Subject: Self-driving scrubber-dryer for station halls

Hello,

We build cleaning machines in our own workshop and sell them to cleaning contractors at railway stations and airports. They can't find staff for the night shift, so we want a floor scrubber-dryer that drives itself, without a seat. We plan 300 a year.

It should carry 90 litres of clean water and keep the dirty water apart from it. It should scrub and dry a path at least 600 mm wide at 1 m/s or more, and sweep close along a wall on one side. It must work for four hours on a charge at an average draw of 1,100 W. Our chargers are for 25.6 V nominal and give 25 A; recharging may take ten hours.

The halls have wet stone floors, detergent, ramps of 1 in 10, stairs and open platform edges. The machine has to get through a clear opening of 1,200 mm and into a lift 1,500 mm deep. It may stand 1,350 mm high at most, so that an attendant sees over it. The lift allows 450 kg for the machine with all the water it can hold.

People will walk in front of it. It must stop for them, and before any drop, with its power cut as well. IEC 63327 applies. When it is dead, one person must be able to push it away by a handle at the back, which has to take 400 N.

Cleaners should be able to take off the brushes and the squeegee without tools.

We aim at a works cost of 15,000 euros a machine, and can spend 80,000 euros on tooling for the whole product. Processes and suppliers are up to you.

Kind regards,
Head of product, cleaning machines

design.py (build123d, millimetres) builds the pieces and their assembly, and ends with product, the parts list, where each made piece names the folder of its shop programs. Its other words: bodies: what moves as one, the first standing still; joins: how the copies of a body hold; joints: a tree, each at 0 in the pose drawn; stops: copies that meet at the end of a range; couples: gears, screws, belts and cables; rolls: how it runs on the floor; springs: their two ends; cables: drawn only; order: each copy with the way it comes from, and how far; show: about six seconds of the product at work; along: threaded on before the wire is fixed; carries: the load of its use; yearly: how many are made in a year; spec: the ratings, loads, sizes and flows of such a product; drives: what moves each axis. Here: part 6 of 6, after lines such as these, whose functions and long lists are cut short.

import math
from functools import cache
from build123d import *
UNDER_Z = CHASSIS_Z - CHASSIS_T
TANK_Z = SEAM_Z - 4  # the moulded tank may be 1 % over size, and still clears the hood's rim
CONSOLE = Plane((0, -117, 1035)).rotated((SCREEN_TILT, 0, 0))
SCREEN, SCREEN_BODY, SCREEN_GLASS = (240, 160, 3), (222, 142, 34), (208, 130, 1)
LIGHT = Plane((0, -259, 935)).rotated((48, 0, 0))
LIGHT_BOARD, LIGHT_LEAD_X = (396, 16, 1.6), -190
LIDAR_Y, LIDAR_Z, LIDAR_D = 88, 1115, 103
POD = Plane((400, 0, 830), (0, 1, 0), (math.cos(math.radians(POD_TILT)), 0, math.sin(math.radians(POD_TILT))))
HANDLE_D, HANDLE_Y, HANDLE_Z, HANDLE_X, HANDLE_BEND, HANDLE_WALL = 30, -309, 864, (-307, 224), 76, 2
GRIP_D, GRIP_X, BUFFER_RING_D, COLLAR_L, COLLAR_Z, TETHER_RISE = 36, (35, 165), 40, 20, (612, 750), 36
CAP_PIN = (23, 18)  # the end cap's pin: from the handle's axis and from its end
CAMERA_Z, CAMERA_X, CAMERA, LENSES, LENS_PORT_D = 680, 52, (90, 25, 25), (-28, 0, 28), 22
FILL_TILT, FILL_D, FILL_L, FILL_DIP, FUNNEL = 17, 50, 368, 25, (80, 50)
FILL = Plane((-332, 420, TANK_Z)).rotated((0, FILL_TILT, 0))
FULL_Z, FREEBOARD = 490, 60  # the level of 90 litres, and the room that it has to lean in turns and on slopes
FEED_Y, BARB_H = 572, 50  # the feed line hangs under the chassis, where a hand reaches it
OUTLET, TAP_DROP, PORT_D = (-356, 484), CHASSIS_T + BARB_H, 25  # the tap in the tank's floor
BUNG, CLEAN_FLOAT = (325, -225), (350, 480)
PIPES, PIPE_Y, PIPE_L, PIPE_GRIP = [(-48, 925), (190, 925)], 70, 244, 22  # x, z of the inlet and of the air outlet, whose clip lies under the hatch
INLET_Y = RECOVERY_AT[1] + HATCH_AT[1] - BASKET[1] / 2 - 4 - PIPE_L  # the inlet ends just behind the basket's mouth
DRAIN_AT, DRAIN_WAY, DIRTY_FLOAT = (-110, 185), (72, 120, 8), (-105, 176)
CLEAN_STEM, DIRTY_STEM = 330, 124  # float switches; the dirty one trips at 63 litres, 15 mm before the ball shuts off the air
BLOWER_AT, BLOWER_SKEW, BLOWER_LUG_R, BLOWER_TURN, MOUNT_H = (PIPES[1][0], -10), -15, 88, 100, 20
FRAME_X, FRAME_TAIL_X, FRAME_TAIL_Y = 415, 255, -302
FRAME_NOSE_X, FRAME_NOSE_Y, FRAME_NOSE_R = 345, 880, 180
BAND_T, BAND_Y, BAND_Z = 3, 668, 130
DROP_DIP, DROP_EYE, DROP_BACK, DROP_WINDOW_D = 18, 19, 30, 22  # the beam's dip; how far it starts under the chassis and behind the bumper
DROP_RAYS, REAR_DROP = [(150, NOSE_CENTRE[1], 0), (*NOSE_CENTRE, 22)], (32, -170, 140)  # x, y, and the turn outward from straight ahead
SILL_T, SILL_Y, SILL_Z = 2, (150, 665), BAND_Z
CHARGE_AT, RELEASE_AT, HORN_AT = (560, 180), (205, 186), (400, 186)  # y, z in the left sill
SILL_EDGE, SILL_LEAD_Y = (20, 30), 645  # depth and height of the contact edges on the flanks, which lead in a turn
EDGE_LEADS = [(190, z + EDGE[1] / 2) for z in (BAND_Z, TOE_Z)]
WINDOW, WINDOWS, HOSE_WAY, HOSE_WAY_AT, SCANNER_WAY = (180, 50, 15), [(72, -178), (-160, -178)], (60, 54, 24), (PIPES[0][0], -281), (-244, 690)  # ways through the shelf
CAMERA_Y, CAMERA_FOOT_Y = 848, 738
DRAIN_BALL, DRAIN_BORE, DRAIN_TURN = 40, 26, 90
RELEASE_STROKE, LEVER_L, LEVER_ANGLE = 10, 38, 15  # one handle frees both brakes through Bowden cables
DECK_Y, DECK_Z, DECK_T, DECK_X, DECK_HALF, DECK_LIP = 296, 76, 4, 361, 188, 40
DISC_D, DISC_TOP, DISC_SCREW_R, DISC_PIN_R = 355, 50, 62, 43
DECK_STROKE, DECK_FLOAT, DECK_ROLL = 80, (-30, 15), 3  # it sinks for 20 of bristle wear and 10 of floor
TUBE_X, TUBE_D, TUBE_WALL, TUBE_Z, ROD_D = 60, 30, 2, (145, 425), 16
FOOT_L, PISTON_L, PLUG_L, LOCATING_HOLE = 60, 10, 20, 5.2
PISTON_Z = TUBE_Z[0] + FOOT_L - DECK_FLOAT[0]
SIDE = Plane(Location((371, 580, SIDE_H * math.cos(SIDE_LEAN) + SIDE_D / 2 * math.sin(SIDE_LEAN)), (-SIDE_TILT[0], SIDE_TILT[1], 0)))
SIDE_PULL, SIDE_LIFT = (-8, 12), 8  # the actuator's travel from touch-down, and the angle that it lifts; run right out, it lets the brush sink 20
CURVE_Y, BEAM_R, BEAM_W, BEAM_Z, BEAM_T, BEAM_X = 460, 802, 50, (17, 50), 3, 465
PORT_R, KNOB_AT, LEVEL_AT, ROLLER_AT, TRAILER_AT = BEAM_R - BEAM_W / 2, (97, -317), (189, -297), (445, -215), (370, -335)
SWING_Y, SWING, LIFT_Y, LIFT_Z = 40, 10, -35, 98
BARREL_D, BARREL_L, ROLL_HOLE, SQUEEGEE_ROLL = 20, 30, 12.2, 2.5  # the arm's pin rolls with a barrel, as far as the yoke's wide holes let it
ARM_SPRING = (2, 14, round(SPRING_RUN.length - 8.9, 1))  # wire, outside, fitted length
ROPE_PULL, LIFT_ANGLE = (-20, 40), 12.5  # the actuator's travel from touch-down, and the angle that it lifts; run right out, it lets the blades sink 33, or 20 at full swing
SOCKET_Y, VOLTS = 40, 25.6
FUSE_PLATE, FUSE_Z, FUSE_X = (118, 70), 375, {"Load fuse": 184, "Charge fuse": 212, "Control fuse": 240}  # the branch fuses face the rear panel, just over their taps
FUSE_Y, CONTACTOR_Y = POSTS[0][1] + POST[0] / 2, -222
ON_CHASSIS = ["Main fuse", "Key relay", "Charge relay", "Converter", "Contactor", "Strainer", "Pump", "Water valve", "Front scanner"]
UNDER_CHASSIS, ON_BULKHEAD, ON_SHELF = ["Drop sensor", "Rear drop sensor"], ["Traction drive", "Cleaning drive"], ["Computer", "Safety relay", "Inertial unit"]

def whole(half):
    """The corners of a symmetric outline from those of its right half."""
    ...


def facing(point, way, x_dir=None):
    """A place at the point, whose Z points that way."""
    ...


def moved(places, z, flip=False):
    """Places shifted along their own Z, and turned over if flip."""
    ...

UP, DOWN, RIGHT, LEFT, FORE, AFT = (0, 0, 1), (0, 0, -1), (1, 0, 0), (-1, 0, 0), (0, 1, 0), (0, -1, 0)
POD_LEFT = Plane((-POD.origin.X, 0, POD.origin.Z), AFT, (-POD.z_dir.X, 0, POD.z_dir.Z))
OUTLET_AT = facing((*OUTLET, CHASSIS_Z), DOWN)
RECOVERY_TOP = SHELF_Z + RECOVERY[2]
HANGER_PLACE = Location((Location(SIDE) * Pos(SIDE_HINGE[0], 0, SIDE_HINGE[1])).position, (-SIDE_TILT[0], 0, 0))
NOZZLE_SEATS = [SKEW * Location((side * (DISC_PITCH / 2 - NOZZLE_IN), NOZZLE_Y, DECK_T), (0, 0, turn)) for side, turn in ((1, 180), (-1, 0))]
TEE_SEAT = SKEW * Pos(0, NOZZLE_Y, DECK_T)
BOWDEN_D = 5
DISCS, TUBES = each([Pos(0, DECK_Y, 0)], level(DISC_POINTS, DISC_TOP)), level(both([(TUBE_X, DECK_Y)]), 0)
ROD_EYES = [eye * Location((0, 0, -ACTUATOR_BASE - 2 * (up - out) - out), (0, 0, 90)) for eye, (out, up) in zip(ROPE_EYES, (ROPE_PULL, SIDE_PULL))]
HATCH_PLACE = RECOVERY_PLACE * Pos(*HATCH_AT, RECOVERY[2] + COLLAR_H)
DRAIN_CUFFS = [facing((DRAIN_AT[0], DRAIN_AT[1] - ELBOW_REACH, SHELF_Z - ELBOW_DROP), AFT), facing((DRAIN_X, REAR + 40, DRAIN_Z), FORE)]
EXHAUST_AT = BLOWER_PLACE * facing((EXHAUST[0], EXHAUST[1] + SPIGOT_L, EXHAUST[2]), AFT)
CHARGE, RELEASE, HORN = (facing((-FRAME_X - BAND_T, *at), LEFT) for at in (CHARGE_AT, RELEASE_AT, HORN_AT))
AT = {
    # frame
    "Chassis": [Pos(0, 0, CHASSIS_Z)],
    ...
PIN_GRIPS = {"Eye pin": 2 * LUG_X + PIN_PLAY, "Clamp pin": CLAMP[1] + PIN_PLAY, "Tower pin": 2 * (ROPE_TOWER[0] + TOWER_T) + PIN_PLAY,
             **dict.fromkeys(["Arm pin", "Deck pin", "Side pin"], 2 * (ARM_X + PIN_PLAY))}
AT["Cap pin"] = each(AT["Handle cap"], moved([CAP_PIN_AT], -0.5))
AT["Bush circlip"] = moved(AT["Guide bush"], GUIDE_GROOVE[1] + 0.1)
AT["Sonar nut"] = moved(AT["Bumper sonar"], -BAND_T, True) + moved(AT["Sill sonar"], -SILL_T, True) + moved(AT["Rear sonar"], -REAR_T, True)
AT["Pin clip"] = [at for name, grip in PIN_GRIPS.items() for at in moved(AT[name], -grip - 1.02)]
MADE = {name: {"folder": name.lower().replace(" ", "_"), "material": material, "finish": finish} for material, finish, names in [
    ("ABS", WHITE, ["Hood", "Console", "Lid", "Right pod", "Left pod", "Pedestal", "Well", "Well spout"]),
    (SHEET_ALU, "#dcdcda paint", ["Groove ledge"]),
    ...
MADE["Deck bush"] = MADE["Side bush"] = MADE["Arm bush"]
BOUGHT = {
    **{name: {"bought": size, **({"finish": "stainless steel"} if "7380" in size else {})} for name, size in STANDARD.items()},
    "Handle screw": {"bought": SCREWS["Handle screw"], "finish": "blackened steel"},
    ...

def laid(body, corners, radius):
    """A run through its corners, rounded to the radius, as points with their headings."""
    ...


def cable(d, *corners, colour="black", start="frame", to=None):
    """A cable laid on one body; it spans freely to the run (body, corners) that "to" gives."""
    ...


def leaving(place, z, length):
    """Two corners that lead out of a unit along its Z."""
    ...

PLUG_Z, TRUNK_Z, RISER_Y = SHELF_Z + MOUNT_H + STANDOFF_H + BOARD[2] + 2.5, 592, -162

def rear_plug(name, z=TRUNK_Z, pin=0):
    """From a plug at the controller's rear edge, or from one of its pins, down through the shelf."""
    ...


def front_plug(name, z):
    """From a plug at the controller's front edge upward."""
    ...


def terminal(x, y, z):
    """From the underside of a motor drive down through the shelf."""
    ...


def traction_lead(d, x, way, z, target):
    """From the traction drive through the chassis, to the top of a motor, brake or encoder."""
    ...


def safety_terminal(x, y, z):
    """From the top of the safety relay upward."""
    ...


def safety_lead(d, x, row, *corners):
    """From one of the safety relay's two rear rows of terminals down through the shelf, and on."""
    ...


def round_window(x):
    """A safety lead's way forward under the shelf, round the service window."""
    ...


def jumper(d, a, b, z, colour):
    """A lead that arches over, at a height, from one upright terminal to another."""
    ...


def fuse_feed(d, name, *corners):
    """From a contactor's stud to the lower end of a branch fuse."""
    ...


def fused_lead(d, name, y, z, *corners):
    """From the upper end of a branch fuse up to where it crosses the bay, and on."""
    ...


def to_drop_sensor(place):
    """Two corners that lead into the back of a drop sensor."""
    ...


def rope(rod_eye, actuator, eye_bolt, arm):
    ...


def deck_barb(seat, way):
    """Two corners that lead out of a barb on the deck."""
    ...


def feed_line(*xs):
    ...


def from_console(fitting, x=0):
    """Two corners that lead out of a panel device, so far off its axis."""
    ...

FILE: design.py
# Supply rails
#   Battery, 25.6 V, 125 A: battery, main fuse, isolator (25 mm2). All else hangs behind the isolator, whose knob stands in the hood's notch.
#   The three branch fuses tap the contactors' studs, through leads of 140 mm at most.
#   Charging, 25 A: socket, charge relay, 30 A charge fuse, live stud of the first contactor. Only the charger's pilot contact closes the relay, so the open socket is dead.
#   Control, 25.6 V, 10 A: the same stud, control fuse, key relay (2.5 mm2); from there to the converter, and to the controller board, which feeds the safety relay
#     through a 2.5 A fuse, and makes 5 V 1 A. The key closes the key relay; it opens 30 s after the key, when the computer has shut down, and then nothing draws current.
#   Drives, 25.6 V, 125 A: isolator, two contactors in series, traction drive, cleaning drive (25 and 16 mm2).
#   Small loads, 25.6 V, 15 A: second contactor, load fuse, controller board (2.5 mm2). The three lifts run in turn.
#   Navigation, 12 V, 10 A: converter, to the computer, which feeds lidar, radars, screen, cameras and inertial unit (60 W).
# Loads and inputs
#   Traction motors, 21 A, 45 A peak: traction drive, 3 x 4 mm2. Their brakes, 0.8 A, and encoders: the same drive, leads of their own.
#   Disc motors, 23 A, 40 A peak, and blower, 21 A: cleaning drive, 2 x 4 mm2.
#   Lift actuators, 2.5 A: the controller's three bridges; deck and squeegee have five cores with the potentiometer, the side lift runs between its end switches.
#   Side brush, 2.5 A, 5 A peak: a low-side switch with a shunt and amplifier that tell a jam, a 5 A fuse and a 10 A plug. Pump, 1.3 A, and valve: low-side switches, fused at 2.5 and 0.5 A.
#   Light bar and horn: low-side switches on the control rail, fused at 0.25 A each, so they still warn when the contactors are open. The horn sounds before moving off and in reverse.
#   Sonars: RS-485, each asked in turn by its address. Three float contacts, key, buttons and handwheel: an input each on the controller. Drives, battery, safety relay and computer: CAN.
#   Each CAN and RS-485 plug on the controller has a TVS array; plugs with unlike supplies differ in their pin count.
# Safety relay
#   It drops both contactors, and reads their mirror contacts; the brakes then close. Its inputs: stop button, the contact edges on bumper, toe and both sills, six drop sensors,
#   the scanner's protective field (0.9 m at 1.1 m/s), the charge relay (no driving while plugged in), the wheel speeds (0.2 m/s at most in reverse, and sideways at the sills in a turn),
#   and the two brakes' release switches in series: the contactors stay open until both levers are home.
#   While the start button is held it mutes edges, field and front drop sensors, in reverse only. For pushing, the key-locked handle in the left sill frees the brakes.
RED, GREY, BLUE = "#b3261e", "#55575c", "#2f6fb5"
DISC_GLANDS = [leaving(at, DECK_Z + DECK_T - DISC_TOP + 265, -8) for at in DISCS]
CABLES = [
    # suction, inner drain and feed hoses; they are drawn solid, and end at their cuffs and barbs, without the feed hoses' ear clips
    # the inner drain hose stretches, so the rear panel can be laid aside and the recovery tank lifted with it
    cable(44, *[(PIPES[0][0], y, z) for y, z in ((INLET_Y, PIPES[0][1]), (-40, PIPES[0][1]), (-278, 690), (-278, 560))], (0, -278, 400), (0, -278, 262),
          to=("squeegee lift", (0, CURVE_Y - PORT_R, 92), (0, CURVE_Y - PORT_R, 86))),
    cable(44, *leaving(DRAIN_CUFFS[0], 0, 56), (-237, -70, 548), *leaving(DRAIN_CUFFS[1], 0, 28)[::-1]),
    cable(15, *leaving(OUTLET_AT * facing((0, 0, TAP_DROP), AFT), 36, FEED_Y - OUTLET[1] - 36), *feed_line(-300), colour=BLUE),
    cable(15, *feed_line(-210, -145), colour=BLUE),
    cable(15, *feed_line(-35, -10), colour=BLUE),
    cable(15, *feed_line(62, 112), (112, 520, UNDER_Z - BARB_H), colour=BLUE, to=("deck roll", *deck_barb(TEE_SEAT, FORE)[::-1])),
    *[cable(15, deck_barb(TEE_SEAT, way)[0], deck_barb(seat, RIGHT)[0], colour=BLUE, start="deck roll") for way, seat in zip((RIGHT, LEFT), NOZZLE_SEATS)],
    # lift ropes; their swaged loops are left off
    rope(ROD_EYES[0], "squeegee actuator", AT["Eye bolt"][0], "squeegee lift"),
    rope(ROD_EYES[1], "side actuator", AT["Side eye bolt"][0], "side lift"),
    # Bowden cables of the brake release
    *[{"d": BOWDEN_D, "finish": "black rubber", "through": [
        ["brake release", [-374, y, RELEASE_AT[1]], list(RIGHT)],
        *laid("frame", [*[(*at, RELEASE_AT[1]) for at in ((-366, y), (-250, y), (side * 40, y - 70), (side * 40, 60))], (side * 40, 0, 209), (side * 75, 0, 209)], 3.3 * BOWDEN_D),
        [lever, [side * 90, 0, 209], [side, 0, 0]],
    ]} for side, y, lever in ((1, RELEASE_AT[0] + 3, "right brake lever"), (-1, RELEASE_AT[0] - 3, "left brake lever"))],
    # tether of the handle's cap, and lanyard
    cable(4, (GRIP_X[1] - 10, HANDLE_Y, HANDLE_Z + GRIP_D / 2 + 2), (HANDLE_X[1] - 16, HANDLE_Y, HANDLE_Z + TETHER_RISE), (HANDLE_X[1] + 2, HANDLE_Y, HANDLE_Z + CAP_PIN[0] + 2)),
    cable(4, (-288, -202, 972), (-310, -218, 968), (-340, -228, 945), colour=GREY),
    # battery, main fuse, isolator, contactors and drives
    cable(10, (-62, -120, 543), (-72, -200, 543), (-165, -190, 420), (-165, -190, 288), colour=RED),
    cable(10, (-195, -190, 288), (-195, -190, 565), (-6, -190, 565), (-6, -190, 644), colour=RED),
    cable(10, (22, -190, 644), (22, -190, 565), (100, -237, 565), (225, -237, 565), (225, -237, 316), colour=RED),
    jumper(10, (225, -207, 316), (163, -237, 316), 365, RED),
    cable(10, *terminal(150, -190, 480), (163, -207, 400), (163, -207, 316), colour=RED),
    cable(10, *terminal(78, -182, 543), (62, -120, 543)),
    *[jumper(d, (100, y, 820), (-120, y, 820), 862, colour) for d, y, colour in ((8, -238, RED), (8, -226, "black"), (4, -216, GREY))],
    # charging: socket, relay, fuse, contactor, and back from the battery
    cable(8, (-376, *CHARGE_AT), (-362, *CHARGE_AT), (-212, 703, CHARGE_AT[1]), (-212, 703, 330), (-248, 620, 330), (-248, 220, 330), (-200, 110, 330), (-200, 40, 330), (-200, 40, 280)),
    fused_lead(6, "Charge fuse", -246, 597, (-166, -246, 597), (-214, -215, 400), (-244, -60, 320), (-212, 22, 320), (-212, 22, 280)),
    fuse_feed(6, "Charge fuse", (224, -241)),
    cable(6, (-188, 22, 280), (-188, 22, 330), (-145, -50, 450), (-145, -50, 541), (52, -103, 541)),
    # control fuse, key relay, converter, load fuse, controller and computer
    fuse_feed(4, "Control fuse", (227, -240)), fuse_feed(4, "Load fuse", (167, -207), (184, -207)),
    fused_lead(4, "Control fuse", -238, 597, (-150, -238, 597), (-180, -215, 380), (-180, -165, 305), (-198, -140, 305), (-198, -140, 280)),
    jumper(4, (-198, -120, 280), (-209, -80, 276), 300, RED),
    jumper(4, (-162, -120, 280), (-160, -84, 276), 300, "black"),
    cable(4, (49, -110, 540), (-160, -70, 540), (-160, -70, 276)),
    *[cable(3, *rear_plug("supply", 575, pin), (-140 + 4 * pin, -150, 552), (-140 + 4 * pin, -150, 380), (*end[:2], 320), end, colour=colour)
      for pin, end, colour in ((-1, (-160, -56, 276), "black"), (0, (-180, -120, 280), RED))],
    fused_lead(3, "Load fuse", -228, 577, (-80, -228, 577), *rear_plug("supply", 577, 1)[::-1]),
    cable(6, (-205, 40, 650), (-272, 40, 650), (-272, -150, 650), (-238, -188, 640), (-238, -188, 585), (-192, -150, 555), (-192, -130, 480), (-209, -35, 340), (-209, -35, 276)),
    cable(4, *from_console("key", 6), (120, -20, 962), (120, -20, 745), (0, -30, 745), (-82, -100, 745), (-82, -180, 700), (-82, -180, 556), (-135, -182, 556), (-170, -165, 440), (-180, -140, 400), (-180, -140, 280), colour=RED),
    cable(4, *rear_plug("drives"), (-110, -196, TRUNK_Z), *terminal(-110, -196, 0)[2::-1], colour=GREY),
    cable(4, *front_plug("computer", 700), (-186, 40, 700), (-186, 40, 666), colour=GREY),
    cable(4, *front_plug("battery", 692), (-88, -165, 692), (-88, -165, 560), (0, -115, 560), (0, -115, 532), colour=GREY),
    # traction motors, brakes and encoders
    traction_lead(9, 140, (161, -120), 209, (135, 0, 177)), traction_lead(4, 108, (148, -120), 226, (84, -20, 159)), traction_lead(5, 100, (148, -130), 219, (60, -14, 150)),
    traction_lead(9, 128, (161, -150), 209, (-135, 0, 177)), traction_lead(4, 92, (148, -140), 226, (-84, -20, 159)), traction_lead(5, 117, (148, -150), 219, (-60, -14, 150)),
    # disc motors and blower
    cable(9, *terminal(-157, -176, 566), (-157, -110, 566), (173, 90, 566), (173, 150, 540), to=("deck roll", *DISC_GLANDS[0])),
    cable(9, *terminal(-176, -176, 514), (-176, 250, 514), to=("deck roll", *DISC_GLANDS[1])),
    cable(8, *terminal(-140, -176, 574), (-140, -130, 574), (100, BLOWER_AT[1], 574), (145, BLOWER_AT[1], 574)),
    # lifts, side brush, pump and valve
    cable(5, *rear_plug("deck lift"), (-165, 404, TRUNK_Z), (0, 404, 470), (0, 352, 470)),
    cable(5, *rear_plug("squeegee lift", 350), (-70, -177, 350), (-18, -177, 350)),
    cable(5, *rear_plug("side lift"), (-182, 440, TRUNK_Z), (140, 585, 540), (140, 585, 350), (173, 585, 350)),
    cable(5, *rear_plug("side brush"), (-197, 470, TRUNK_Z), (-197, 470, 260), (200, 470, 260), (241, 505, 260), (241, 505, 215), to=("side lift", *leaving(Location(SIDE) * facing((-37, -70, 58), LEFT), 10, -10))),
    cable(4, *rear_plug("valve"), (-208, 510, TRUNK_Z), (0, 506, 460), (0, 506, 195), (26, 535, 160), (26, 557, 160)),
    cable(5, *rear_plug("pump"), (-218, 570, TRUNK_Z), (-30, 500, 420), (-30, 500, 202), (-59, 500, 202)),
    # sonars, on two branches of one bus
    cable(4, *rear_plug("front sonars", 598), (-213, 60, 598), (-213, 140, 598), (-231, 220, 598), (-231, 640, 598), (-213, 714, 598), (-213, 714, 213), (-190, 812, 213), (-96, 812, 213), (-96, 865, 213), colour=GREY),
    *[cable(4, (side * 104, 865, 208), (side * 104, 820, 208), (side * 191, 820, 208), (side * 191, 865, 208), colour=GREY) for side in (1, -1)],
    *[cable(4, (side * 400, 640, 179), (side * 360, 640, 179), (side * 330, 780, 179), (side * 199, 825, 213), (side * 199, 865, 213), colour=GREY) for side in (1, -1)],
    cable(4, *whole([(400, 640, 171), (350, 640, 171), (210, 750, 190)]), colour=GREY),
    cable(4, *rear_plug("rear sonars", 445), (-185, -225, 445), (-185, -286, 445), colour=GREY),
    cable(4, (-181, -286, 440), (-160, -250, 440), (185, -250, 440), (185, -286, 440), colour=GREY),
    # safety relay: stop and start button, controller, wheel speeds, charge relay, drop sensors, brake releases, scanner, contact edges, contactors
    cable(6, *from_console("stop"), (35, -55, 950), safety_terminal(35, -55, 0)[0], colour="yellow"),
    cable(4, *from_console("start", 6), (-150, -70, 770), *safety_terminal(35, -70, 770)[::-1], colour="yellow"),
    cable(4, *front_plug("safety", 715), *safety_terminal(35, -85, 715)[::-1], colour="yellow"),
    cable(4, *safety_terminal(60, -100, 745), (74, -170, 745), (74, -203, 745), colour="yellow"),
    safety_lead(4, 30, 0, (-136, -90, 586), (-136, -90, 450), (-200, 20, 330), (-200, 20, 280)),
    *[safety_lead(4, 41 + 4 * side, 0, *round_window(41 + 4 * side), (side * 201, 704, 560), (side * 201, 704, 227), (side * 196, 812, 227), *to_drop_sensor(at)) for side, at in zip((1, -1), AT["Drop sensor"])],
    *[jumper(4, *[tuple(at.position) for at in moved(AT["Drop sensor"][k::2], DROP_EYE + 10)], 190, "yellow") for k in (0, 1)],
    safety_lead(4, 36, 1, (60, -100, 560), (171, -100, 560), (171, -135, 500), (165, -135, 440), (165, -135, 188), (*REAR_DROP[:2], 188), (*REAR_DROP[:2], UNDER_Z - DROP_EYE - 10)),
    cable(4, *to_drop_sensor(AT["Rear drop sensor"][0])[::-1], *to_drop_sensor(AT["Rear drop sensor"][1]), colour="yellow"),
    safety_lead(4, 42, 1, (70, -107, 556), (164, -107, 556), (164, -128, 510), (158, -135, 450), (158, -135, 195), (108, -60, 195), (108, -6, 195)),
    jumper(4, (108, 0, 201), (-108, 0, 201), 226, "yellow"),
    safety_lead(5, 53, 0, *round_window(53), (204, 714, 570), (204, 714, 221), (204, 815, 221), (40, 815, 221)),
    safety_lead(5, 61, 0, *round_window(61), (214, 706, 560), (214, 706, EDGE_LEADS[0][1]), *[(EDGE_LEADS[0][0], y, EDGE_LEADS[0][1]) for y in (850, FRAME_NOSE_Y + BAND_T)]),
    cable(4, *[(x - 4, y, z) for (x, z), ys in zip(EDGE_LEADS, ((883, 862), (862, 883))) for y in ys], colour="yellow"),
    *[cable(4, *[(side * x, y, SILL_Z + SILL_EDGE[1] / 2) for x, y in ((FRAME_X + BAND_T, SILL_LEAD_Y), (385, SILL_LEAD_Y), (330, 800))],
            *[(side * (EDGE_LEADS[0][0] + 4), y, EDGE_LEADS[0][1] - 2) for y in (858, FRAME_NOSE_Y + BAND_T)], colour="yellow") for side in (1, -1)],
    *[safety_lead(4, x, 1, (x, x - 270, 586), (coil, CONTACTOR_Y, 586), (coil, CONTACTOR_Y, 302)) for x, coil in ((48, 143), (58, 245))],
    # console, horn and float switches
    *[cable(4, *front_plug(name, 850), *from_console(name)[::-1], colour=GREY) for name in ("start", "pause")],
    cable(4, *front_plug("key", 800), (120, -10, 800), (120, -10, 970), *from_console("key")[::-1], colour=GREY),
    cable(4, *front_plug("handwheel", 785), (130, -60, 785), *from_console("wheel")[::-1], colour=GREY),
    cable(4, *front_plug("light", 820), *leaving(Location(LIGHT) * Pos(LIGHT_LEAD_X, 0, 0), 0, -32)[::-1]),
    cable(4, *front_plug("horn", 700), (-260, 60, 700), (-260, 392, 700), (-260, 392, 540), (-241, 505, 420), (-241, 505, HORN_AT[1]), *leaving(HORN, -42, -60)[::-1]),
    cable(4, *front_plug("dirty level", 900), (-130, 100, 1005), (*DIRTY_FLOAT, 1005), (*DIRTY_FLOAT, RECOVERY_TOP + 8), colour=GREY),
    cable(4, *front_plug("clean level", 730), (-100, 66, 730), (350, 66, 730), (*CLEAN_FLOAT, 700), (*CLEAN_FLOAT, TANK_Z + 8), colour=GREY),
    # computer: lidar, screen, radars, inertial unit, cameras, scanner
    cable(6, (0, 56, LIDAR_Z), (0, 56, 640), (-65, 56, 640), colour=BLUE),
    cable(6, *leaving(Location(CONSOLE), -SCREEN_BODY[2], -30), (-16, 26, 900), (-16, 26, 648), (-65, 26, 648), colour=BLUE),
    cable(4, *leaving(AT["Side radar"][0], 14, 40), (250, 42, 965), (-12, 42, 965), (-12, 42, 650), (-65, 42, 650), colour=BLUE),
    cable(4, *leaving(AT["Side radar"][1], 14, 40), (-240, 22, 800), (-240, 22, 640), (-205, 22, 640), colour=BLUE),
    cable(4, (-10, 20, 622), (-10, 40, 622), (-65, 40, 622), colour=BLUE),
    *[cable(4, (-205, y, 640), (x, y, 640), (x, 840 - y, 640), (camera, 780, CAMERA_Z), (camera, CAMERA_Y, CAMERA_Z), colour=BLUE) for camera, x, y in ((CAMERA_X, -231, 105), (-CAMERA_X, -237, 95))],
    cable(5, (-205, 82, 630), (-244, 82, 630), (*SCANNER_WAY, 630), (*SCANNER_WAY, 570), (-204, 714, 480), (-204, 714, 221), (-204, 815, 221), (-40, 815, 221), colour=BLUE),
]


# ================================================================ bodies, joins and the order of assembly
def every(*names):
    return [f"{name}-{k + 1}" for name in names for k in range(len(AT[name]))]


def half(k, *names):
    """The copies of the right (0) or left (1) one of two like assemblies."""
    return [copy for name in names for copy in every(name)[k * len(AT[name]) // 2:][:len(AT[name]) // 2]]


def joined(how, host, *names):
    """Joins each copy to its share of the host's copies."""
    hosts = every(host)
    return [[copy, hosts[k * len(hosts) // len(AT[name])], how] for name in names for k, copy in enumerate(every(name))]


def place_of(copy):
    name, _, number = copy.rpartition("-")
    return AT[name][int(number) - 1]


def clips(*pins):
    """The E-clips of clevis pins."""
    return [clip for clip, pin in zip(every("Pin clip"), every(*PIN_GRIPS)) if pin in every(*pins)]


def put(copies, way=None, travel=60):
    return [{"put": copies, **({"from": list(way), "travel": travel} if way else {})}]


def fit(copies, travel=45, sign=1):
    """Steps that bring copies in along their own Z; those that come the same way come together."""
    ways = {}
    for copy in copies:
        ways.setdefault(tuple(round(sign * v, 5) + 0 for v in place_of(copy).z_axis.direction), []).append(copy)
    return [step for way, some in ways.items() for step in put(some, way, travel)]


def lead(copies, *path):
    return [{"put": copies, "path": [list(move) for move in path]}]


def group(name, steps, way=None, travel=100, path=()):
    return [{"group": name, "steps": [step for some in steps for step in some]}, *(lead(["@" + name], *path) if path else put(["@" + name], way, travel))]


def hinge(name, on, copy, axis=None, **words):
    place = place_of(copy)
    return {"name": name, "type": "hinge", "on": on, "moves": name, "at": list(place.position), "axis": list(axis or place.z_axis.direction), **words}


def slide(name, on, copy, span, axis=UP, **words):
    return {**hinge(name, on, copy, axis, range=list(span), **words), "type": "slide"}


SIDES = list(enumerate(("right", "left")))
ROPE_RATIO, SIDE_RATIO = LIFT_ANGLE / ROPE_PULL[1], SIDE_LIFT / SIDE_PULL[1]
BODIES = {
    "frame": ["Chassis-1"],
    "deck lift": every("Deck actuator rod", "Clamp plate", "Clamp screw", "Locating screw", "Clamp pin", "Spring tube", "Tube foot", "Tube plug", "Plug pin", "Deck spring") + clips("Clamp pin"),
    "deck float": every("Deck beam", "Spring rod", "Rod pin", "Deck pin") + clips("Deck pin"),
    "deck roll": every("Deck", "Deck bracket", "Deck bush", "Deck buffer", "Bracket screw", "Bracket nut", "Disc motor", "Disc motor screw", "Side blade", "Side strap", "Splash skirt", "Skirt strap",
                       "Skirt screw", "Skirt nut", "Nozzle", "Feed tee", "Nozzle nut"),
    "side actuator": every("Side actuator rod"),
    "side lift": every("Side arm", "Side bush", "Side eye bolt", "Side nut", "Side motor", "Side motor screw"),
    "side brush": every("Side shaft", "Side brush", "Side brush pin"),
    "squeegee actuator": every("Squeegee actuator rod"),
    "squeegee swing": every("Yoke", "Yoke bush", "Stop pin", "Spring peg", "Arm spring"),
    "squeegee roll": every("Roll barrel", "Arm pin") + clips("Arm pin"),
    "squeegee lift": every("Squeegee arm", "Arm doubler", "Arm bush", "Spring post", "Eye bolt", "Arm nut", "Squeegee plate", "Front wall", "Rear wall", "Squeegee end", "Suction port", "Front blade", "Rear blade", "Front strap",
                           "Rear strap", "Front blade screw", "Rear blade screw", "Blade weld nut", "Beam stud", "Beam knob", "Level", "Roller screw", "Roller weld nut", "Caster tab", "Trailer stem", "Trailer nut", "Trailer knob") + ["Hose cuff-1"],
    "brake release": every("Release handle"),
    "drain valve": every("Drain lever"),
    "lid": every("Lid", "Lid pull", "Lid leaf"),
    "handwheel": every("Encoder shaft", "Handwheel", "Handwheel insert", "Handwheel screw", "Crank knob"),
    **{f"{side} {body}": half(k, *names) for k, side in SIDES for body, names in {
        "wheel": ["Axle", "Traction output", "Bearing inner ring", "Axle circlip", "Drive key", "Wheel key", "Wheel hub", "Tyre", "Wheel washer", "Wheel nut", "Hub cap", "Cap ring"],
        "disc": ["Disc shaft", "Disc key", "Brush hub", "Hub washer", "Hub screw", "Drive pin", "Magnet", "Scrub disc", "Keeper ring"],
        "caster swivel": ["Caster fork"], "caster wheel": ["Caster wheel"], "trailer swivel": ["Trailer fork"], "trailer wheel": ["Trailer wheel"], "roller": ["Roller"], "brake lever": ["Brake lever"],
    }.items()},
}
JOINTS = [
    slide("deck lift", "frame", "Clamp plate-1", (0, DECK_STROKE)),
    slide("deck float", "deck lift", "Spring rod-1", DECK_FLOAT, after={"deck lift": 40}, holds_by="load"),
    hinge("deck roll", "deck float", "Deck pin-1", range=[-DECK_ROLL, DECK_ROLL], after={"deck lift": 40}, holds_by="load"),
    slide("side actuator", "frame", "Side actuator rod-1", SIDE_PULL),
    hinge("side lift", "frame", "Side pin-1", range=[SIDE_RATIO * pull for pull in SIDE_PULL]),
    hinge("side brush", "side lift", "Side shaft-1"),
    slide("squeegee actuator", "frame", "Squeegee actuator rod-1", ROPE_PULL),
    hinge("squeegee swing", "frame", "Yoke bush-1", range=[-SWING, SWING]),
    hinge("squeegee roll", "squeegee swing", "Roll barrel-1", range=[-SQUEEGEE_ROLL, SQUEEGEE_ROLL], after={"squeegee actuator": ROPE_PULL[1]}, holds_by="load"),
    hinge("squeegee lift", "squeegee roll", "Arm pin-1", LEFT, range=[ROPE_RATIO * pull for pull in ROPE_PULL]),
    slide("brake release", "frame", "Release handle-1", (0, RELEASE_STROKE), LEFT, holds_by=every("Release body", "Release handle")),
    hinge("drain valve", "frame", "Drain lever-1", range=[0, DRAIN_TURN], holds_by=every("Drain elbow", "Drain lever")),
    hinge("lid", "frame", "Lid leaf-1", LEFT, range=[0, 80], holds_by=["Fixed leaf-1", "Lid leaf-1"]),
    hinge("handwheel", "frame", "Encoder shaft-1", holds_by=["Wheel encoder-1", "Encoder shaft-1"]),
    *[joint for k, side in SIDES for joint in (
        hinge(f"{side} wheel", "frame", f"Axle-{k + 1}", LEFT),
        hinge(f"{side} brake lever", "frame", f"Brake lever-{k + 1}", range=[0, LEVER_ANGLE]),
        hinge(f"{side} disc", "deck roll", f"Disc shaft-{k + 1}"),
        hinge(f"{side} caster swivel", "frame", f"Caster fork-{k + 1}"),
        hinge(f"{side} caster wheel", f"{side} caster swivel", f"Caster wheel-{k + 1}", LEFT),
        hinge(f"{side} trailer swivel", "squeegee lift", f"Trailer fork-{k + 1}"),
        hinge(f"{side} trailer wheel", f"{side} trailer swivel", f"Trailer wheel-{k + 1}", LEFT),
        hinge(f"{side} roller", "squeegee lift", f"Roller-{k + 1}"),
    )],
]
JOINS = [
    # MIG fillets on frame, bulkhead, mast and arm; TIG on the squeegee
    *joined("weld", "Chassis", "Rail", "Cross rail", "Axle plate", "Caster bridge", "Swing post", "Side hanger", "Deck tower", "Post", "Bumper band"),
    *[[cross, rail, "weld"] for cross in every("Cross rail") for rail in every("Rail")],
    *joined("weld", "Rail", "Axle plate", "Drag stop"), *joined("weld", "Caster bridge", "Caster weld nut"), *joined("weld", "Swing post", "Stop plate"), *joined("weld", "Guide plate", "Deck tower"),
    [*every("Deck tower"), "weld"], *joined("weld", "Deck tower", "Lug"), *[["Post gusset-1", host, "weld"] for host in ("Swing post-1", "Cross rail-1")], ["Fuse plate-1", "Post-1", "weld"],
    *joined("weld", "Post", "Post cap"), *joined("weld", "Bulkhead", "Bulkhead rib", "Handle post"), *joined("weld", "Bulkhead rib", "Rib foot"),
    *joined("weld", "Mast foot", "Mast"), *joined("weld", "Squeegee arm", "Arm doubler"),
    *joined("weld", "Squeegee plate", "Front wall", "Rear wall", "Squeegee end", "Suction port", "Beam stud", "Caster tab"), *joined("weld", "Squeegee end", "Roller weld nut"),
    *[[nut, wall, "weld"] for k, wall in enumerate(every("Front wall", "Rear wall")) for nut in half(k, "Blade weld nut")],
    # hot-gas and spin welds on the tanks
    *joined("weld", "Clean tank", "Fill pipe", "Overflow pipe", "Water tap", "Tank insert"), *joined("weld", "Fill pipe", "Fill funnel"),
    *joined("weld", "Recovery tank", "Tank pipe", "Tank elbow", "Recovery insert"), *joined("rests", "Recovery tank", "Debris basket"),
    *joined("solder", "Spring tube", "Tube foot"),  # silver brazed with a torch
    # wheels, lifts and tools
    *joined("press", "Bearing housing", "Bearing outer ring", "Axle seal"), *joined("press", "Axle", "Bearing inner ring"), *joined("snap", "Axle", "Axle circlip"),
    *joined("glue", "Wheel hub", "Tyre"), *joined("press", "Hub cap", "Cap ring"), *joined("press", "Wheel hub", "Cap ring"),  # the O-ring lies in the cap's groove and grips the hub
    *joined("snap", "Guide bush", "Bush circlip"), *[[clip, pin, "snap"] for clip, pin in zip(every("Pin clip"), every(*PIN_GRIPS))],
    *joined("clamp", "Clamp plate", "Spring tube"), *joined("press", "Tube plug", "Plug pin"), *joined("press", "Spring tube", "Plug pin"),
    *joined("press", "Deck beam", "Rod pin"), *joined("press", "Spring rod", "Rod pin"), *joined("press", "Deck bracket", "Deck bush"), *joined("press", "Side arm", "Side bush"),
    *joined("press", "Brush hub", "Drive pin"), *joined("glue", "Brush hub", "Magnet"), *joined("magnet", "Keeper ring", "Magnet"),
    *joined("press", "Yoke", "Yoke bush", "Stop pin", "Spring peg"), *joined("press", "Squeegee arm", "Arm bush"), *joined("glue", "Squeegee plate", "Level"),
    # grommets, bungs, and rubber ends that are stretched onto their pipes
    *joined("snap", "Chassis", "Chassis grommet", "Slot grommet", "Vent grommet", "Lower pipe grommet"), *joined("snap", "Shelf", "Shelf grommet", "Window grommet", "Hose grommet", "Upper pipe grommet"),
    *joined("snap", "Well", "Neck grommet"), *joined("press", "Fill funnel", "Neck grommet"), *joined("press", "Down pipe", "Upper pipe grommet", "Lower pipe grommet"),
    *joined("snap", "Clean tank", "Drain bung"), *joined("press", "Fill funnel", "Fill cap"), *joined("press", "Drain hose", "Drain elbow", "Drain cap"),
    *joined("press", "Blower", "Exhaust elbow", "Air elbow"), *joined("press", "Muffler", "Exhaust elbow"), *joined("press", "Handle", "Handle grip", "Handle collar"),
    *[[cuff, pipe, "press"] for cuff, pipe in zip(every("Hose cuff"), ("Suction port-1", "Tank pipe-1", "Tank elbow-1", "Drain elbow-1"))],
    ["Float cage-1", "Tank pipe-2", "press"],  # a slit collar under a hose clip
    *[[clip, end, "clamp"] for clip, end in zip(every("Hose clamp"), every("Air elbow", "Air elbow", "Drain hose", "Float cage") + half(1, "Hose cuff") + 2 * every("Exhaust elbow"))],
    # clinch nuts and standoffs are pressed until the sheet flows into their undercut; the knurled inserts are pressed in hot
    *joined("press", "Deck", "Bracket nut", "Skirt nut"), *joined("press", "Rear panel", "Hose cover nut"), *joined("press", "Bulkhead", "Bulkhead nut"),
    *joined("press", "Shelf", "Shelf nut M5", "Shelf nut M6"), *joined("press", "Controller box", "Box nut", "Standoff"), *joined("crimp", "Post", "Rivet nut"),
    *joined("press", "Hood", "Hood insert"), *joined("press", "Console", "Console insert"), *joined("press", "Handwheel", "Handwheel insert", "Crank knob"),
    # covers and fittings
    *joined("glue", "Bumper band", "Bumper edge", "Toe edge"), *joined("glue", "Shelf", "Tank pad"), *[[f"Side radar-{k + 1}", f"{side.title()} pod-1", "glue"] for k, side in SIDES],
    *joined("glue", "Lid", "Lid pull", "Lid leaf"), *joined("glue", "Hood", "Visor", "Well", "Notch liner"), *joined("glue", "Console", "Light board"),
    *joined("glue", "Well", "Well spout", "Well seal"), *[[f"Sill edge-{k + 1}", f"{side.title()} sill-1", "glue"] for k, side in SIDES],
    *joined("press", "Handle", "Cap pin"), *joined("press", "Handle cap", "Cap pin"), *joined("press", "Isolator", "Isolator knob"),
]


def weld_frame():
    return [
        put(["Chassis-1"]), put(every("Rail"), DOWN), put(every("Cross rail"), DOWN), put(every("Axle plate"), DOWN), put(every("Drag stop", "Side hanger"), DOWN),
        group("caster bridge", [put(["Caster bridge-1"]), fit(every("Caster weld nut"))], DOWN),
        put(["Swing post-1"], DOWN), put(["Post gusset-1"], RIGHT), put(["Stop plate-1"], DOWN, 80),
        group("deck tower", [put(["Deck tower-1"]), put(["Deck tower-2"], RIGHT), put(["Lug-1"], FORE, 80), put(["Lug-2"], FORE, 80), put(["Guide plate-1"], FORE, 110)], UP),
        fit(every("Post")), fit(every("Post cap")), put(["Fuse plate-1"], FORE), put(["Bumper band-1"], FORE, 240), fit(every("Rivet nut", "Chassis grommet", "Slot grommet", "Vent grommet", "Lower pipe grommet")),
        fit(every(*UNDER_CHASSIS), 200), fit(every("Sensor screw"), 200),
    ]


def fit_wheel(k, side):
    own, out = lambda *names: half(k, *names), (RIGHT, LEFT)[k]
    rings = list(zip(own("Bearing outer ring"), own("Bearing inner ring")))
    return [
        put(own("Traction gearbox", "Traction output", "Traction motor", "Traction brake", "Brake lever", "Release switch", "Traction encoder"), DOWN, 200),
        # The outer bearing is pressed onto the axle by its inner ring, and then into the housing by its outer ring.
        # The inner one is pressed by both rings at once, while the axle's collar and the housing's nose stand on the anvil: no force passes through the balls.
        group(f"{side} bearing unit", [
            put(own("Bearing housing")), group(f"{side} axle", [put(own("Axle")), fit(rings[1], 120, -1)], out, 120), fit(rings[0], 80, -1),
            fit(own("Axle circlip"), 60, -1), fit(own("Axle seal"), 80), put(own("Drive key", "Wheel key"), UP, 20),
        ], out),
        fit(own("Housing screw")),
        group(f"{side} wheel", [put(own("Wheel hub")), fit(own("Tyre"), 70)], out),
        fit(own("Wheel washer")), fit(own("Wheel nut")), group(f"{side} hub cap", [put(own("Hub cap")), fit(own("Cap ring"), 20, -1)], out),
        put(own("Caster plate", "Caster fork", "Caster wheel"), DOWN), fit(own("Caster screw"), 25),
    ]


def fit_clean_tank():
    return [
        group("clean tank", [
            put(["Clean tank-1"]), fit(every("Water tap", "Tank insert", "Drain bung")), fit(["Overflow pipe-1"], 280 + FREEBOARD, -1), fit(every("Fill pipe", "Clean float switch"), CLEAN_STEM + 10), fit(["Fill funnel-1"]),
        ], UP, 500),
        fit(every("Tank screw")), fit(every(*ON_CHASSIS, "Rope tower"), 200), fit(every("Bay screw", "Tower screw"), 130), fit(every(*FUSE_X)), fit(every("Fuse screw")),
    ]

def fit_deck():
    tubes = [group(f"{side} spring unit", [
        put(half(k, "Spring tube")), put(half(k, "Tube foot"), DOWN), put(half(k, "Spring rod"), UP, 340), put(half(k, "Deck spring"), UP, 250),
    ], UP) for k, side in SIDES]
    hubs = [group(f"{side} brush hub", [put(half(k, "Brush hub")), put(half(k, "Drive pin"), UP), put(half(k, "Magnet"), DOWN)], DOWN) for k, side in SIDES]
    return [
        lead(every("Guide bush"), (0, 0, 20), (0, 90, 0), (0, 0, 400)), fit(every("Bush circlip"), 15, -1),
        group("deck actuator", [put(every("Deck actuator", "Deck actuator rod")), put(["Clamp plate-1"], DOWN), fit(["Clamp pin-1"], 60), put(clips("Clamp pin"), LEFT, 20)], FORE, 130),
        fit(every("Eye pin"), 37), put(clips("Eye pin"), AFT, 20),
        group("deck", [
            put(["Deck-1"]), fit(every("Bracket nut", "Skirt nut"), 10), fit(["Deck bracket-1"]), fit(every("Deck bush"), 10), fit(every("Bracket screw", "Deck buffer")),
            group("deck beam", [put(["Deck beam-1"]), *tubes, fit(every("Rod pin"), 50)], UP), fit(["Deck pin-1"], 70), put(clips("Deck pin"), LEFT, 20),
            *[put(half(k, "Disc motor", "Disc shaft"), UP) for k, _ in SIDES], fit(every("Disc motor screw")), put(every("Disc key"), FORE, 10), *hubs, fit(every("Hub washer")), fit(every("Hub screw")),
            fit(every("Side blade", "Splash skirt")), fit(every("Side strap", "Skirt strap")), fit(every("Skirt screw")), fit(every("Nozzle", "Feed tee")), fit(every("Nozzle nut")),
        ], DOWN, 400),
        *[lead(every(screw), (0, 80, 0), (0, 0, 400)) for screw in ("Locating screw", "Clamp screw")],
        lead(every("Tube plug"), (0, 0, 80), (0, 90, 0), (0, 0, 200)), fit(every("Plug pin")),  # after the tubes have passed their bushes
        group("side drive", [
            put(["Side arm-1"]), fit(every("Side bush"), 10), fit(["Side eye bolt-1"]), fit(["Side nut-1"]), fit(every("Side motor", "Side shaft")), fit(every("Side motor screw")),
        ], -HANGER_PLACE.z_axis.direction, 130),
        fit(["Side pin-1"], 70), put(clips("Side pin"), LEFT, 20),
    ]


def fit_squeegee_arm():
    return [
        group("squeegee linkage", [
            put(["Yoke-1"]), fit(every("Yoke bush", "Stop pin")), fit(every("Spring peg")), put(["Roll barrel-1"], AFT),
            group("squeegee arm", [put(["Squeegee arm-1"]), put(["Arm doubler-1"], DOWN), fit(every("Arm bush"), 10), fit(every("Spring post", "Eye bolt")), fit(every("Arm nut"))], AFT),
            fit(["Arm pin-1"], 75), put(clips("Arm pin"), AFT, 20), put(every("Arm spring"), DOWN),
        ], DOWN),
        *[put([shim], DOWN, 15) for shim in every("Yoke shim")[::-1]], fit(["Yoke washer-1"]), fit(["Yoke screw-1"]),
    ]


def fit_bay():
    return [
        fit(["Battery tray-1"], 400), fit(["Battery-1"], 400), fit(every("Battery strap"), 400), fit(every("Battery screw")),
        put(every("Squeegee actuator", "Squeegee actuator rod"), UP, 260), fit(["Tower pin-1"], 60), put(clips("Tower pin")[:1], AFT, 20),
        put(["Right sill-1"], RIGHT), put(["Left sill-1"], LEFT), fit(every("Sill screw"), 20), fit(every("Bumper sonar", "Sill sonar", "Charging socket", "Horn")), fit(every("Release body", "Release handle"), 60),
        fit(["Socket nut-1", "Socket nut-3"]), lead(["Socket nut-2"], (52, 0, 0)), fit(every("Sonar nut")[:6], 20), put(every("Bumper edge", "Toe edge"), FORE, 260),
        put(["Sill edge-1"], RIGHT), put(["Sill edge-2"], LEFT),
    ]


def fit_shelf():
    recovery = [
        put(["Recovery tank-1"]), put(every("Tank pipe"), AFT, PIPE_L), fit(every("Recovery insert", "Tank elbow")), fit(["Dirty float switch-1"], DIRTY_STEM + 10), fit(["Hose cuff-3"], 30), fit(["Hose clamp-5"], 30),
        group("shut-off", [put(every("Float cage", "Float ball")), put(["Hose clamp-4"], AFT)], path=[(0, 30, 0), (HATCH_PLACE.position.X + 50 - PIPES[1][0], 0, 0), (0, 0, 250)]),
        fit(every("Cover stud")), fit(["Tank gasket-1"]), fit(["Debris basket-1"], 160), fit(["Tank cover-1"]), fit(every("Cover knob")),
    ]
    return [
        group("shelf", [
            put(["Shelf-1"]), fit(every("Shelf nut M5", "Shelf nut M6"), 10), fit(every("Window grommet", "Hose grommet", "Shelf grommet", "Upper pipe grommet", "Tank pad")),
            group("mast", [put(["Mast foot-1"]), fit(["Mast-1"])], UP), fit(every("Mast washer"), 20),
            group("bulkhead", [
                put(["Bulkhead-1"]), put(every("Bulkhead rib", "Handle post"), AFT), put(every("Rib foot"), AFT), fit(every("Bulkhead nut"), 10),
                put(["Isolator-1"], FORE, 90), fit(["Isolator nut-1"], 90), fit(["Isolator knob-1"]),
            ], UP),
            fit(every("Mast foot screw", "Bulkhead screw"), 20),
            fit(every(*ON_BULKHEAD, *ON_SHELF)), fit(every("Unit screw")[:-2], 20), fit(every("Rubber mount")), fit(every("Lower mount screw")),
            group("controller box", [put(["Controller box-1"]), fit(every("Box nut", "Standoff"), 12)], UP),
            group("blower", [put(["Blower-1"]), group("exhaust elbow", [put(["Exhaust elbow-1"]), fit(["Hose clamp-7"], 20, -1)], EXHAUST_AT.z_axis.direction, 30)], UP, 120), fit(every("Upper mount screw"), 15),
            fit(["Controller board-1"]), fit(every("Board screw")), fit(["Controller cover-1"]), fit(every("Box screw"), 15),
            put(["Hose clamp-8"], DOWN), put(["Muffler-1"], DOWN), group("air elbow", [put(["Air elbow-1"]), put(["Hose clamp-1"], DOWN), put(["Hose clamp-2"], FORE)], UP),
            group("cameras", [put(["Camera bracket-1"]), fit(every("Depth camera")), fit(every("Camera screw"))], UP), fit(every("Unit screw")[-2:], 20),
        ], UP, 480),
        fit(every("Shelf screw", "Rib screw"), 25), fit(["Down pipe-1"], 450),
        lead(every("Side actuator", "Side actuator rod"), (-100, 0, 0), (0, 0, 500)),  # through the service window
        lead(["Tower pin-2"], (0, 60, 0), (-100, 0, 0), (0, -60, 0), (0, 0, 500)), lead(clips("Tower pin")[1:], (20, 0, 0), (0, -25, 0), (-120, 0, 0), (0, 0, 500)),
        group("recovery tank", recovery, path=[(0, PIPE_GRIP + 0.5, 0), (0, 0, 500)]), fit(["Hose cuff-2"], 30),
        *[put([cleat], (place_of(cleat).z_axis.direction + (0, 0, 5)).normalized(), 100) for cleat in every("Tank cleat")], fit(every("Recovery screw"), 25), fit(every("Cleat screw"), 25),
        group("rear panel", [
            put(["Rear panel-1"]), fit(every("Hose cover nut", "Rear sonar")), put(["Hose cover-1"], AFT), fit(every("Hose cover screw")), put(every("Drain elbow", "Drain lever"), AFT), fit(["Drain nut-1", *every("Sonar nut")[6:]]),
            fit(["Hose cuff-4"]), fit(["Hose clamp-6"]), group("drain hose", [put(["Drain hose-1"]), put(["Hose clamp-3"], UP), fit(["Drain cap-1"])], DOWN),
        ], AFT),
        fit(every("Rear screw", "Post screw")),
    ]


def fit_hood():
    console = [
        put(["Console-1"]), fit(every("Console insert"), 10), fit(every("Screen", "Screen glass")), fit(every("Screen clamp"), sign=-1), fit(every("Screen screw")),
        fit(["Light board-1"]), fit(["Light lens-1"]), fit(every("Light screw"), 15),
        fit(every("Stop button", "Key switch", "Push button", "Wheel encoder", "Encoder shaft")), fit(every("Panel nut")), group("handwheel", [put(["Handwheel-1"]), fit(["Handwheel insert-1"], 10)], place_of("Handwheel-1").z_axis.direction), fit(every("Handwheel screw", "Crank knob"), 15),
    ]
    pods = [group(f"{side} pod", [put([f"{side.title()} pod-1"]), fit(half(k, "Side radar"))], (POD, POD_LEFT)[k].z_dir) for k, side in SIDES]
    hinges = [put(half(k, "Fixed leaf", "Lid leaf"), AFT) for k, _ in SIDES]
    well = group("well", [put(["Well-1"]), put(every("Well spout", "Well seal", "Neck grommet"), DOWN)], DOWN, 450)
    return [
        group("hood", [put(["Hood-1"]), fit(every("Hood insert"), 10), fit(every("Grab rail", "Visor")), *hinges, fit(every("Rail screw", "Hinge screw"), 20), well], UP, 520), fit(["Fill cap-1"], 20),
        put(every("Groove ledge", "Notch liner"), AFT), fit(every("Hood tab")), fit(every("Tab screw", "Nose screw", "Ledge screw")),
        group("handle", [put(["Handle-1"]), fit(["Handle grip-1", "Handle collar-2"], 200), fit(["Handle collar-1"]), put(["Handle cap-1"], RIGHT), fit(["Cap pin-1"])], AFT, 120),
        fit(every("Handle screw")),
        *pods, fit(every("Pod screw", "Flank screw"), 20),
        group("console", console, UP, 150), fit(every("Console screw"), 10),
        group("lidar", [put(every("Lidar base", "Lidar window", "Lidar cap")), put(["Lidar mount-1"], DOWN), fit(every("Lidar screw"))], UP),
        fit(["Mast screw-1"]), fit(["Mast nut-1"], 15), fit(["Pedestal-1"], 150), fit(every("Pedestal screw"), 10),
        group("lid", [put(["Lid-1"]), fit(["Lid pull-1"])], UP),
    ]


def fit_tools():
    walls = [group(wall.lower(), [put(every(wall)), fit(half(k, "Blade weld nut"), 10)], DOWN) for k, wall in enumerate(("Front wall", "Rear wall"))]
    squeegee = [
        put(["Squeegee plate-1"]), *walls, fit(every("Squeegee end", "Suction port", "Beam stud", "Caster tab")), fit(every("Roller weld nut")),
        put(["Front blade-1"], DOWN), put(["Rear blade-1"], DOWN), put(every("Front strap", "Rear strap"), DOWN), fit(every("Front blade screw", "Rear blade screw"), 15),
        fit([*every("Level", "Roller"), "Hose cuff-1"]), fit(every("Roller screw")),
        *[put(half(k, "Trailer stem", "Trailer fork", "Trailer wheel"), DOWN) for k, _ in SIDES], fit(every("Trailer nut")), fit(every("Trailer knob")),
    ]
    return [group("squeegee", squeegee, AFT, 250), fit(every("Beam knob"), 20), *[put(half(k, "Scrub disc", "Keeper ring"), DOWN, 20) for k, _ in SIDES], fit(["Side brush-1"], 25, -1), fit(["Side brush pin-1"], 35)]


STAGES = [weld_frame(), *[fit_wheel(k, side) for k, side in SIDES], fit_clean_tank(), fit_deck(), fit_squeegee_arm(), fit_bay(), fit_shelf(), fit_hood(), fit_tools()]

product = {
    "name": "Driverless floor scrubber-dryer",
    "yearly": 300,
    "pieces": {**MADE, **BOUGHT},
    "bodies": BODIES,
    "joins": JOINS,
    "joints": JOINTS,
    "stops": [{"joint": "squeegee swing", "at": end, "between": ["Stop pin-1", "Stop plate-1"]} for end in (-SWING, SWING)] + [
        {"joint": "deck float", "at": DECK_FLOAT[0], "between": ["Spring rod-1", "Tube foot-1"]},
        {"joint": "deck float", "at": DECK_FLOAT[1], "between": ["Deck beam-1", "Tube foot-1"]},
        *[{"joint": "deck roll", "at": end, "between": ["Deck beam-1", screw]} for end, screw in ((DECK_ROLL, "Bracket screw-1"), (-DECK_ROLL, "Bracket screw-3"))],
        *[{"joint": joint, "at": end, "between": every(*pair)} for joint, ends, *pair in (
            ("deck lift", (0, DECK_STROKE), "Deck actuator", "Deck actuator rod"),
            ("side actuator", SIDE_PULL, "Side actuator", "Side actuator rod"),
            ("squeegee actuator", ROPE_PULL, "Squeegee actuator", "Squeegee actuator rod"),
            ("squeegee roll", (-SQUEEGEE_ROLL, SQUEEGEE_ROLL), "Arm pin", "Yoke"),
            ("brake release", (0, RELEASE_STROKE), "Release body", "Release handle"),
            ("drain valve", (0, DRAIN_TURN), "Drain elbow", "Drain lever"),
        ) for end in ends],
    ],
    "couples": [  # the ropes only pull: at work both actuators are run right out, and squeegee and side brush lie on the floor
        {"follows": "squeegee lift", "drive": "squeegee actuator", "ratio": ROPE_RATIO, "cable": True},
        {"follows": "side lift", "drive": "side actuator", "ratio": SIDE_RATIO, "cable": True},
        *[{"follows": f"{side} brake lever", "drive": "brake release", "ratio": LEVER_ANGLE / RELEASE_STROKE, "cable": True} for _, side in SIDES],
    ],
    "springs": [  # coils are drawn as sleeves, without their hooks
        *[{"copy": f"Deck spring-{k + 1}", "from": ["deck lift", [x, DECK_Y, TUBE_Z[1] - PLUG_L]], "to": ["deck float", [x, DECK_Y, PISTON_Z + PISTON_L]]} for k, x in enumerate((TUBE_X, -TUBE_X))],
        *[{"copy": copy, "from": ["squeegee swing", list(at.position)], "to": ["squeegee lift", list((at * Pos(0, 0, ARM_SPRING[2])).position)]} for copy, at in zip(every("Arm spring"), AT["Arm spring"])],
    ],
    "drives": [
        *[{"joint": f"{side} wheel", "by": half(k, "Traction gearbox", "Traction output"), "rated": 30, "peak": 60, "speed": 504, "brake": True} for k, side in SIDES],
        *[{"joint": f"{side} disc", "by": half(k, "Disc motor", "Disc shaft"), "rated": 20, "peak": 35, "speed": 1080} for k, side in SIDES],
        {"joint": "side brush", "by": every("Side motor", "Side shaft"), "rated": 3, "peak": 6, "speed": 600},
        # the actuators have no brake: their screws lock themselves
        {"joint": "deck lift", "by": every("Deck actuator", "Deck actuator rod"), "rated": 560, "peak": 750, "speed": 15, "brake": True},
        *[{"joint": name.lower(), "by": every(name, name + " rod"), "rated": 500, "peak": 500, "speed": 10, "brake": True} for name in ("Squeegee actuator", "Side actuator")],
    ],
    "rolls": {"along": list(FORE), "wheels": [[f"{side} {joint}", f"{name}-{k + 1}"] for k, side in SIDES for joint, name in (("wheel", "Tyre"), ("caster wheel", "Caster wheel"), ("trailer wheel", "Trailer wheel"))]},
    "cables": CABLES,
    "order": [step for stage in STAGES for steps in stage for step in steps],
    "show": [
        {"move": {"deck lift": DECK_STROKE, "deck float": DECK_FLOAT[0], "squeegee actuator": ROPE_PULL[1], "side actuator": SIDE_PULL[1], "lid": 80}, "seconds": 1.2},
        {"move": {"deck lift": 0, "deck float": 0, "squeegee actuator": 0, "side actuator": 0, "lid": 0, "handwheel": 360}, "seconds": 1.2},
        *[{"move": {"roll": 350 * k, "right disc": 1080 * k, "left disc": -1080 * k, "side brush": 600 * k, "squeegee swing": swing}, "seconds": 1.2, "steady": True} for k, swing in ((1, 7), (2, -7), (3, 0))],
    ],
    "carries": [{"on": ["Clean tank-1"], "newtons": 900}, {"on": ["Recovery tank-1"], "newtons": 630}],  # 90 and 63 litres of water
    "spec": {
        "grams": 240000,
        "size": [1018, 1280, 1187], "volts": VOLTS, "watts": 1100, "run_hours": 4,
        "flows": [{"of": "water", "bar": 0.05, "in": list(FILL.offset(FILL_L - 30).origin), "out": list((OUTLET_AT * Pos(0, -33, TAP_DROP)).position), "bore": 6}],
        "loads": [{"on": "Handle-1", "newtons": 400, "way": list(FORE), "at": [0, HANDLE_Y, HANDLE_Z]}],
    },
}
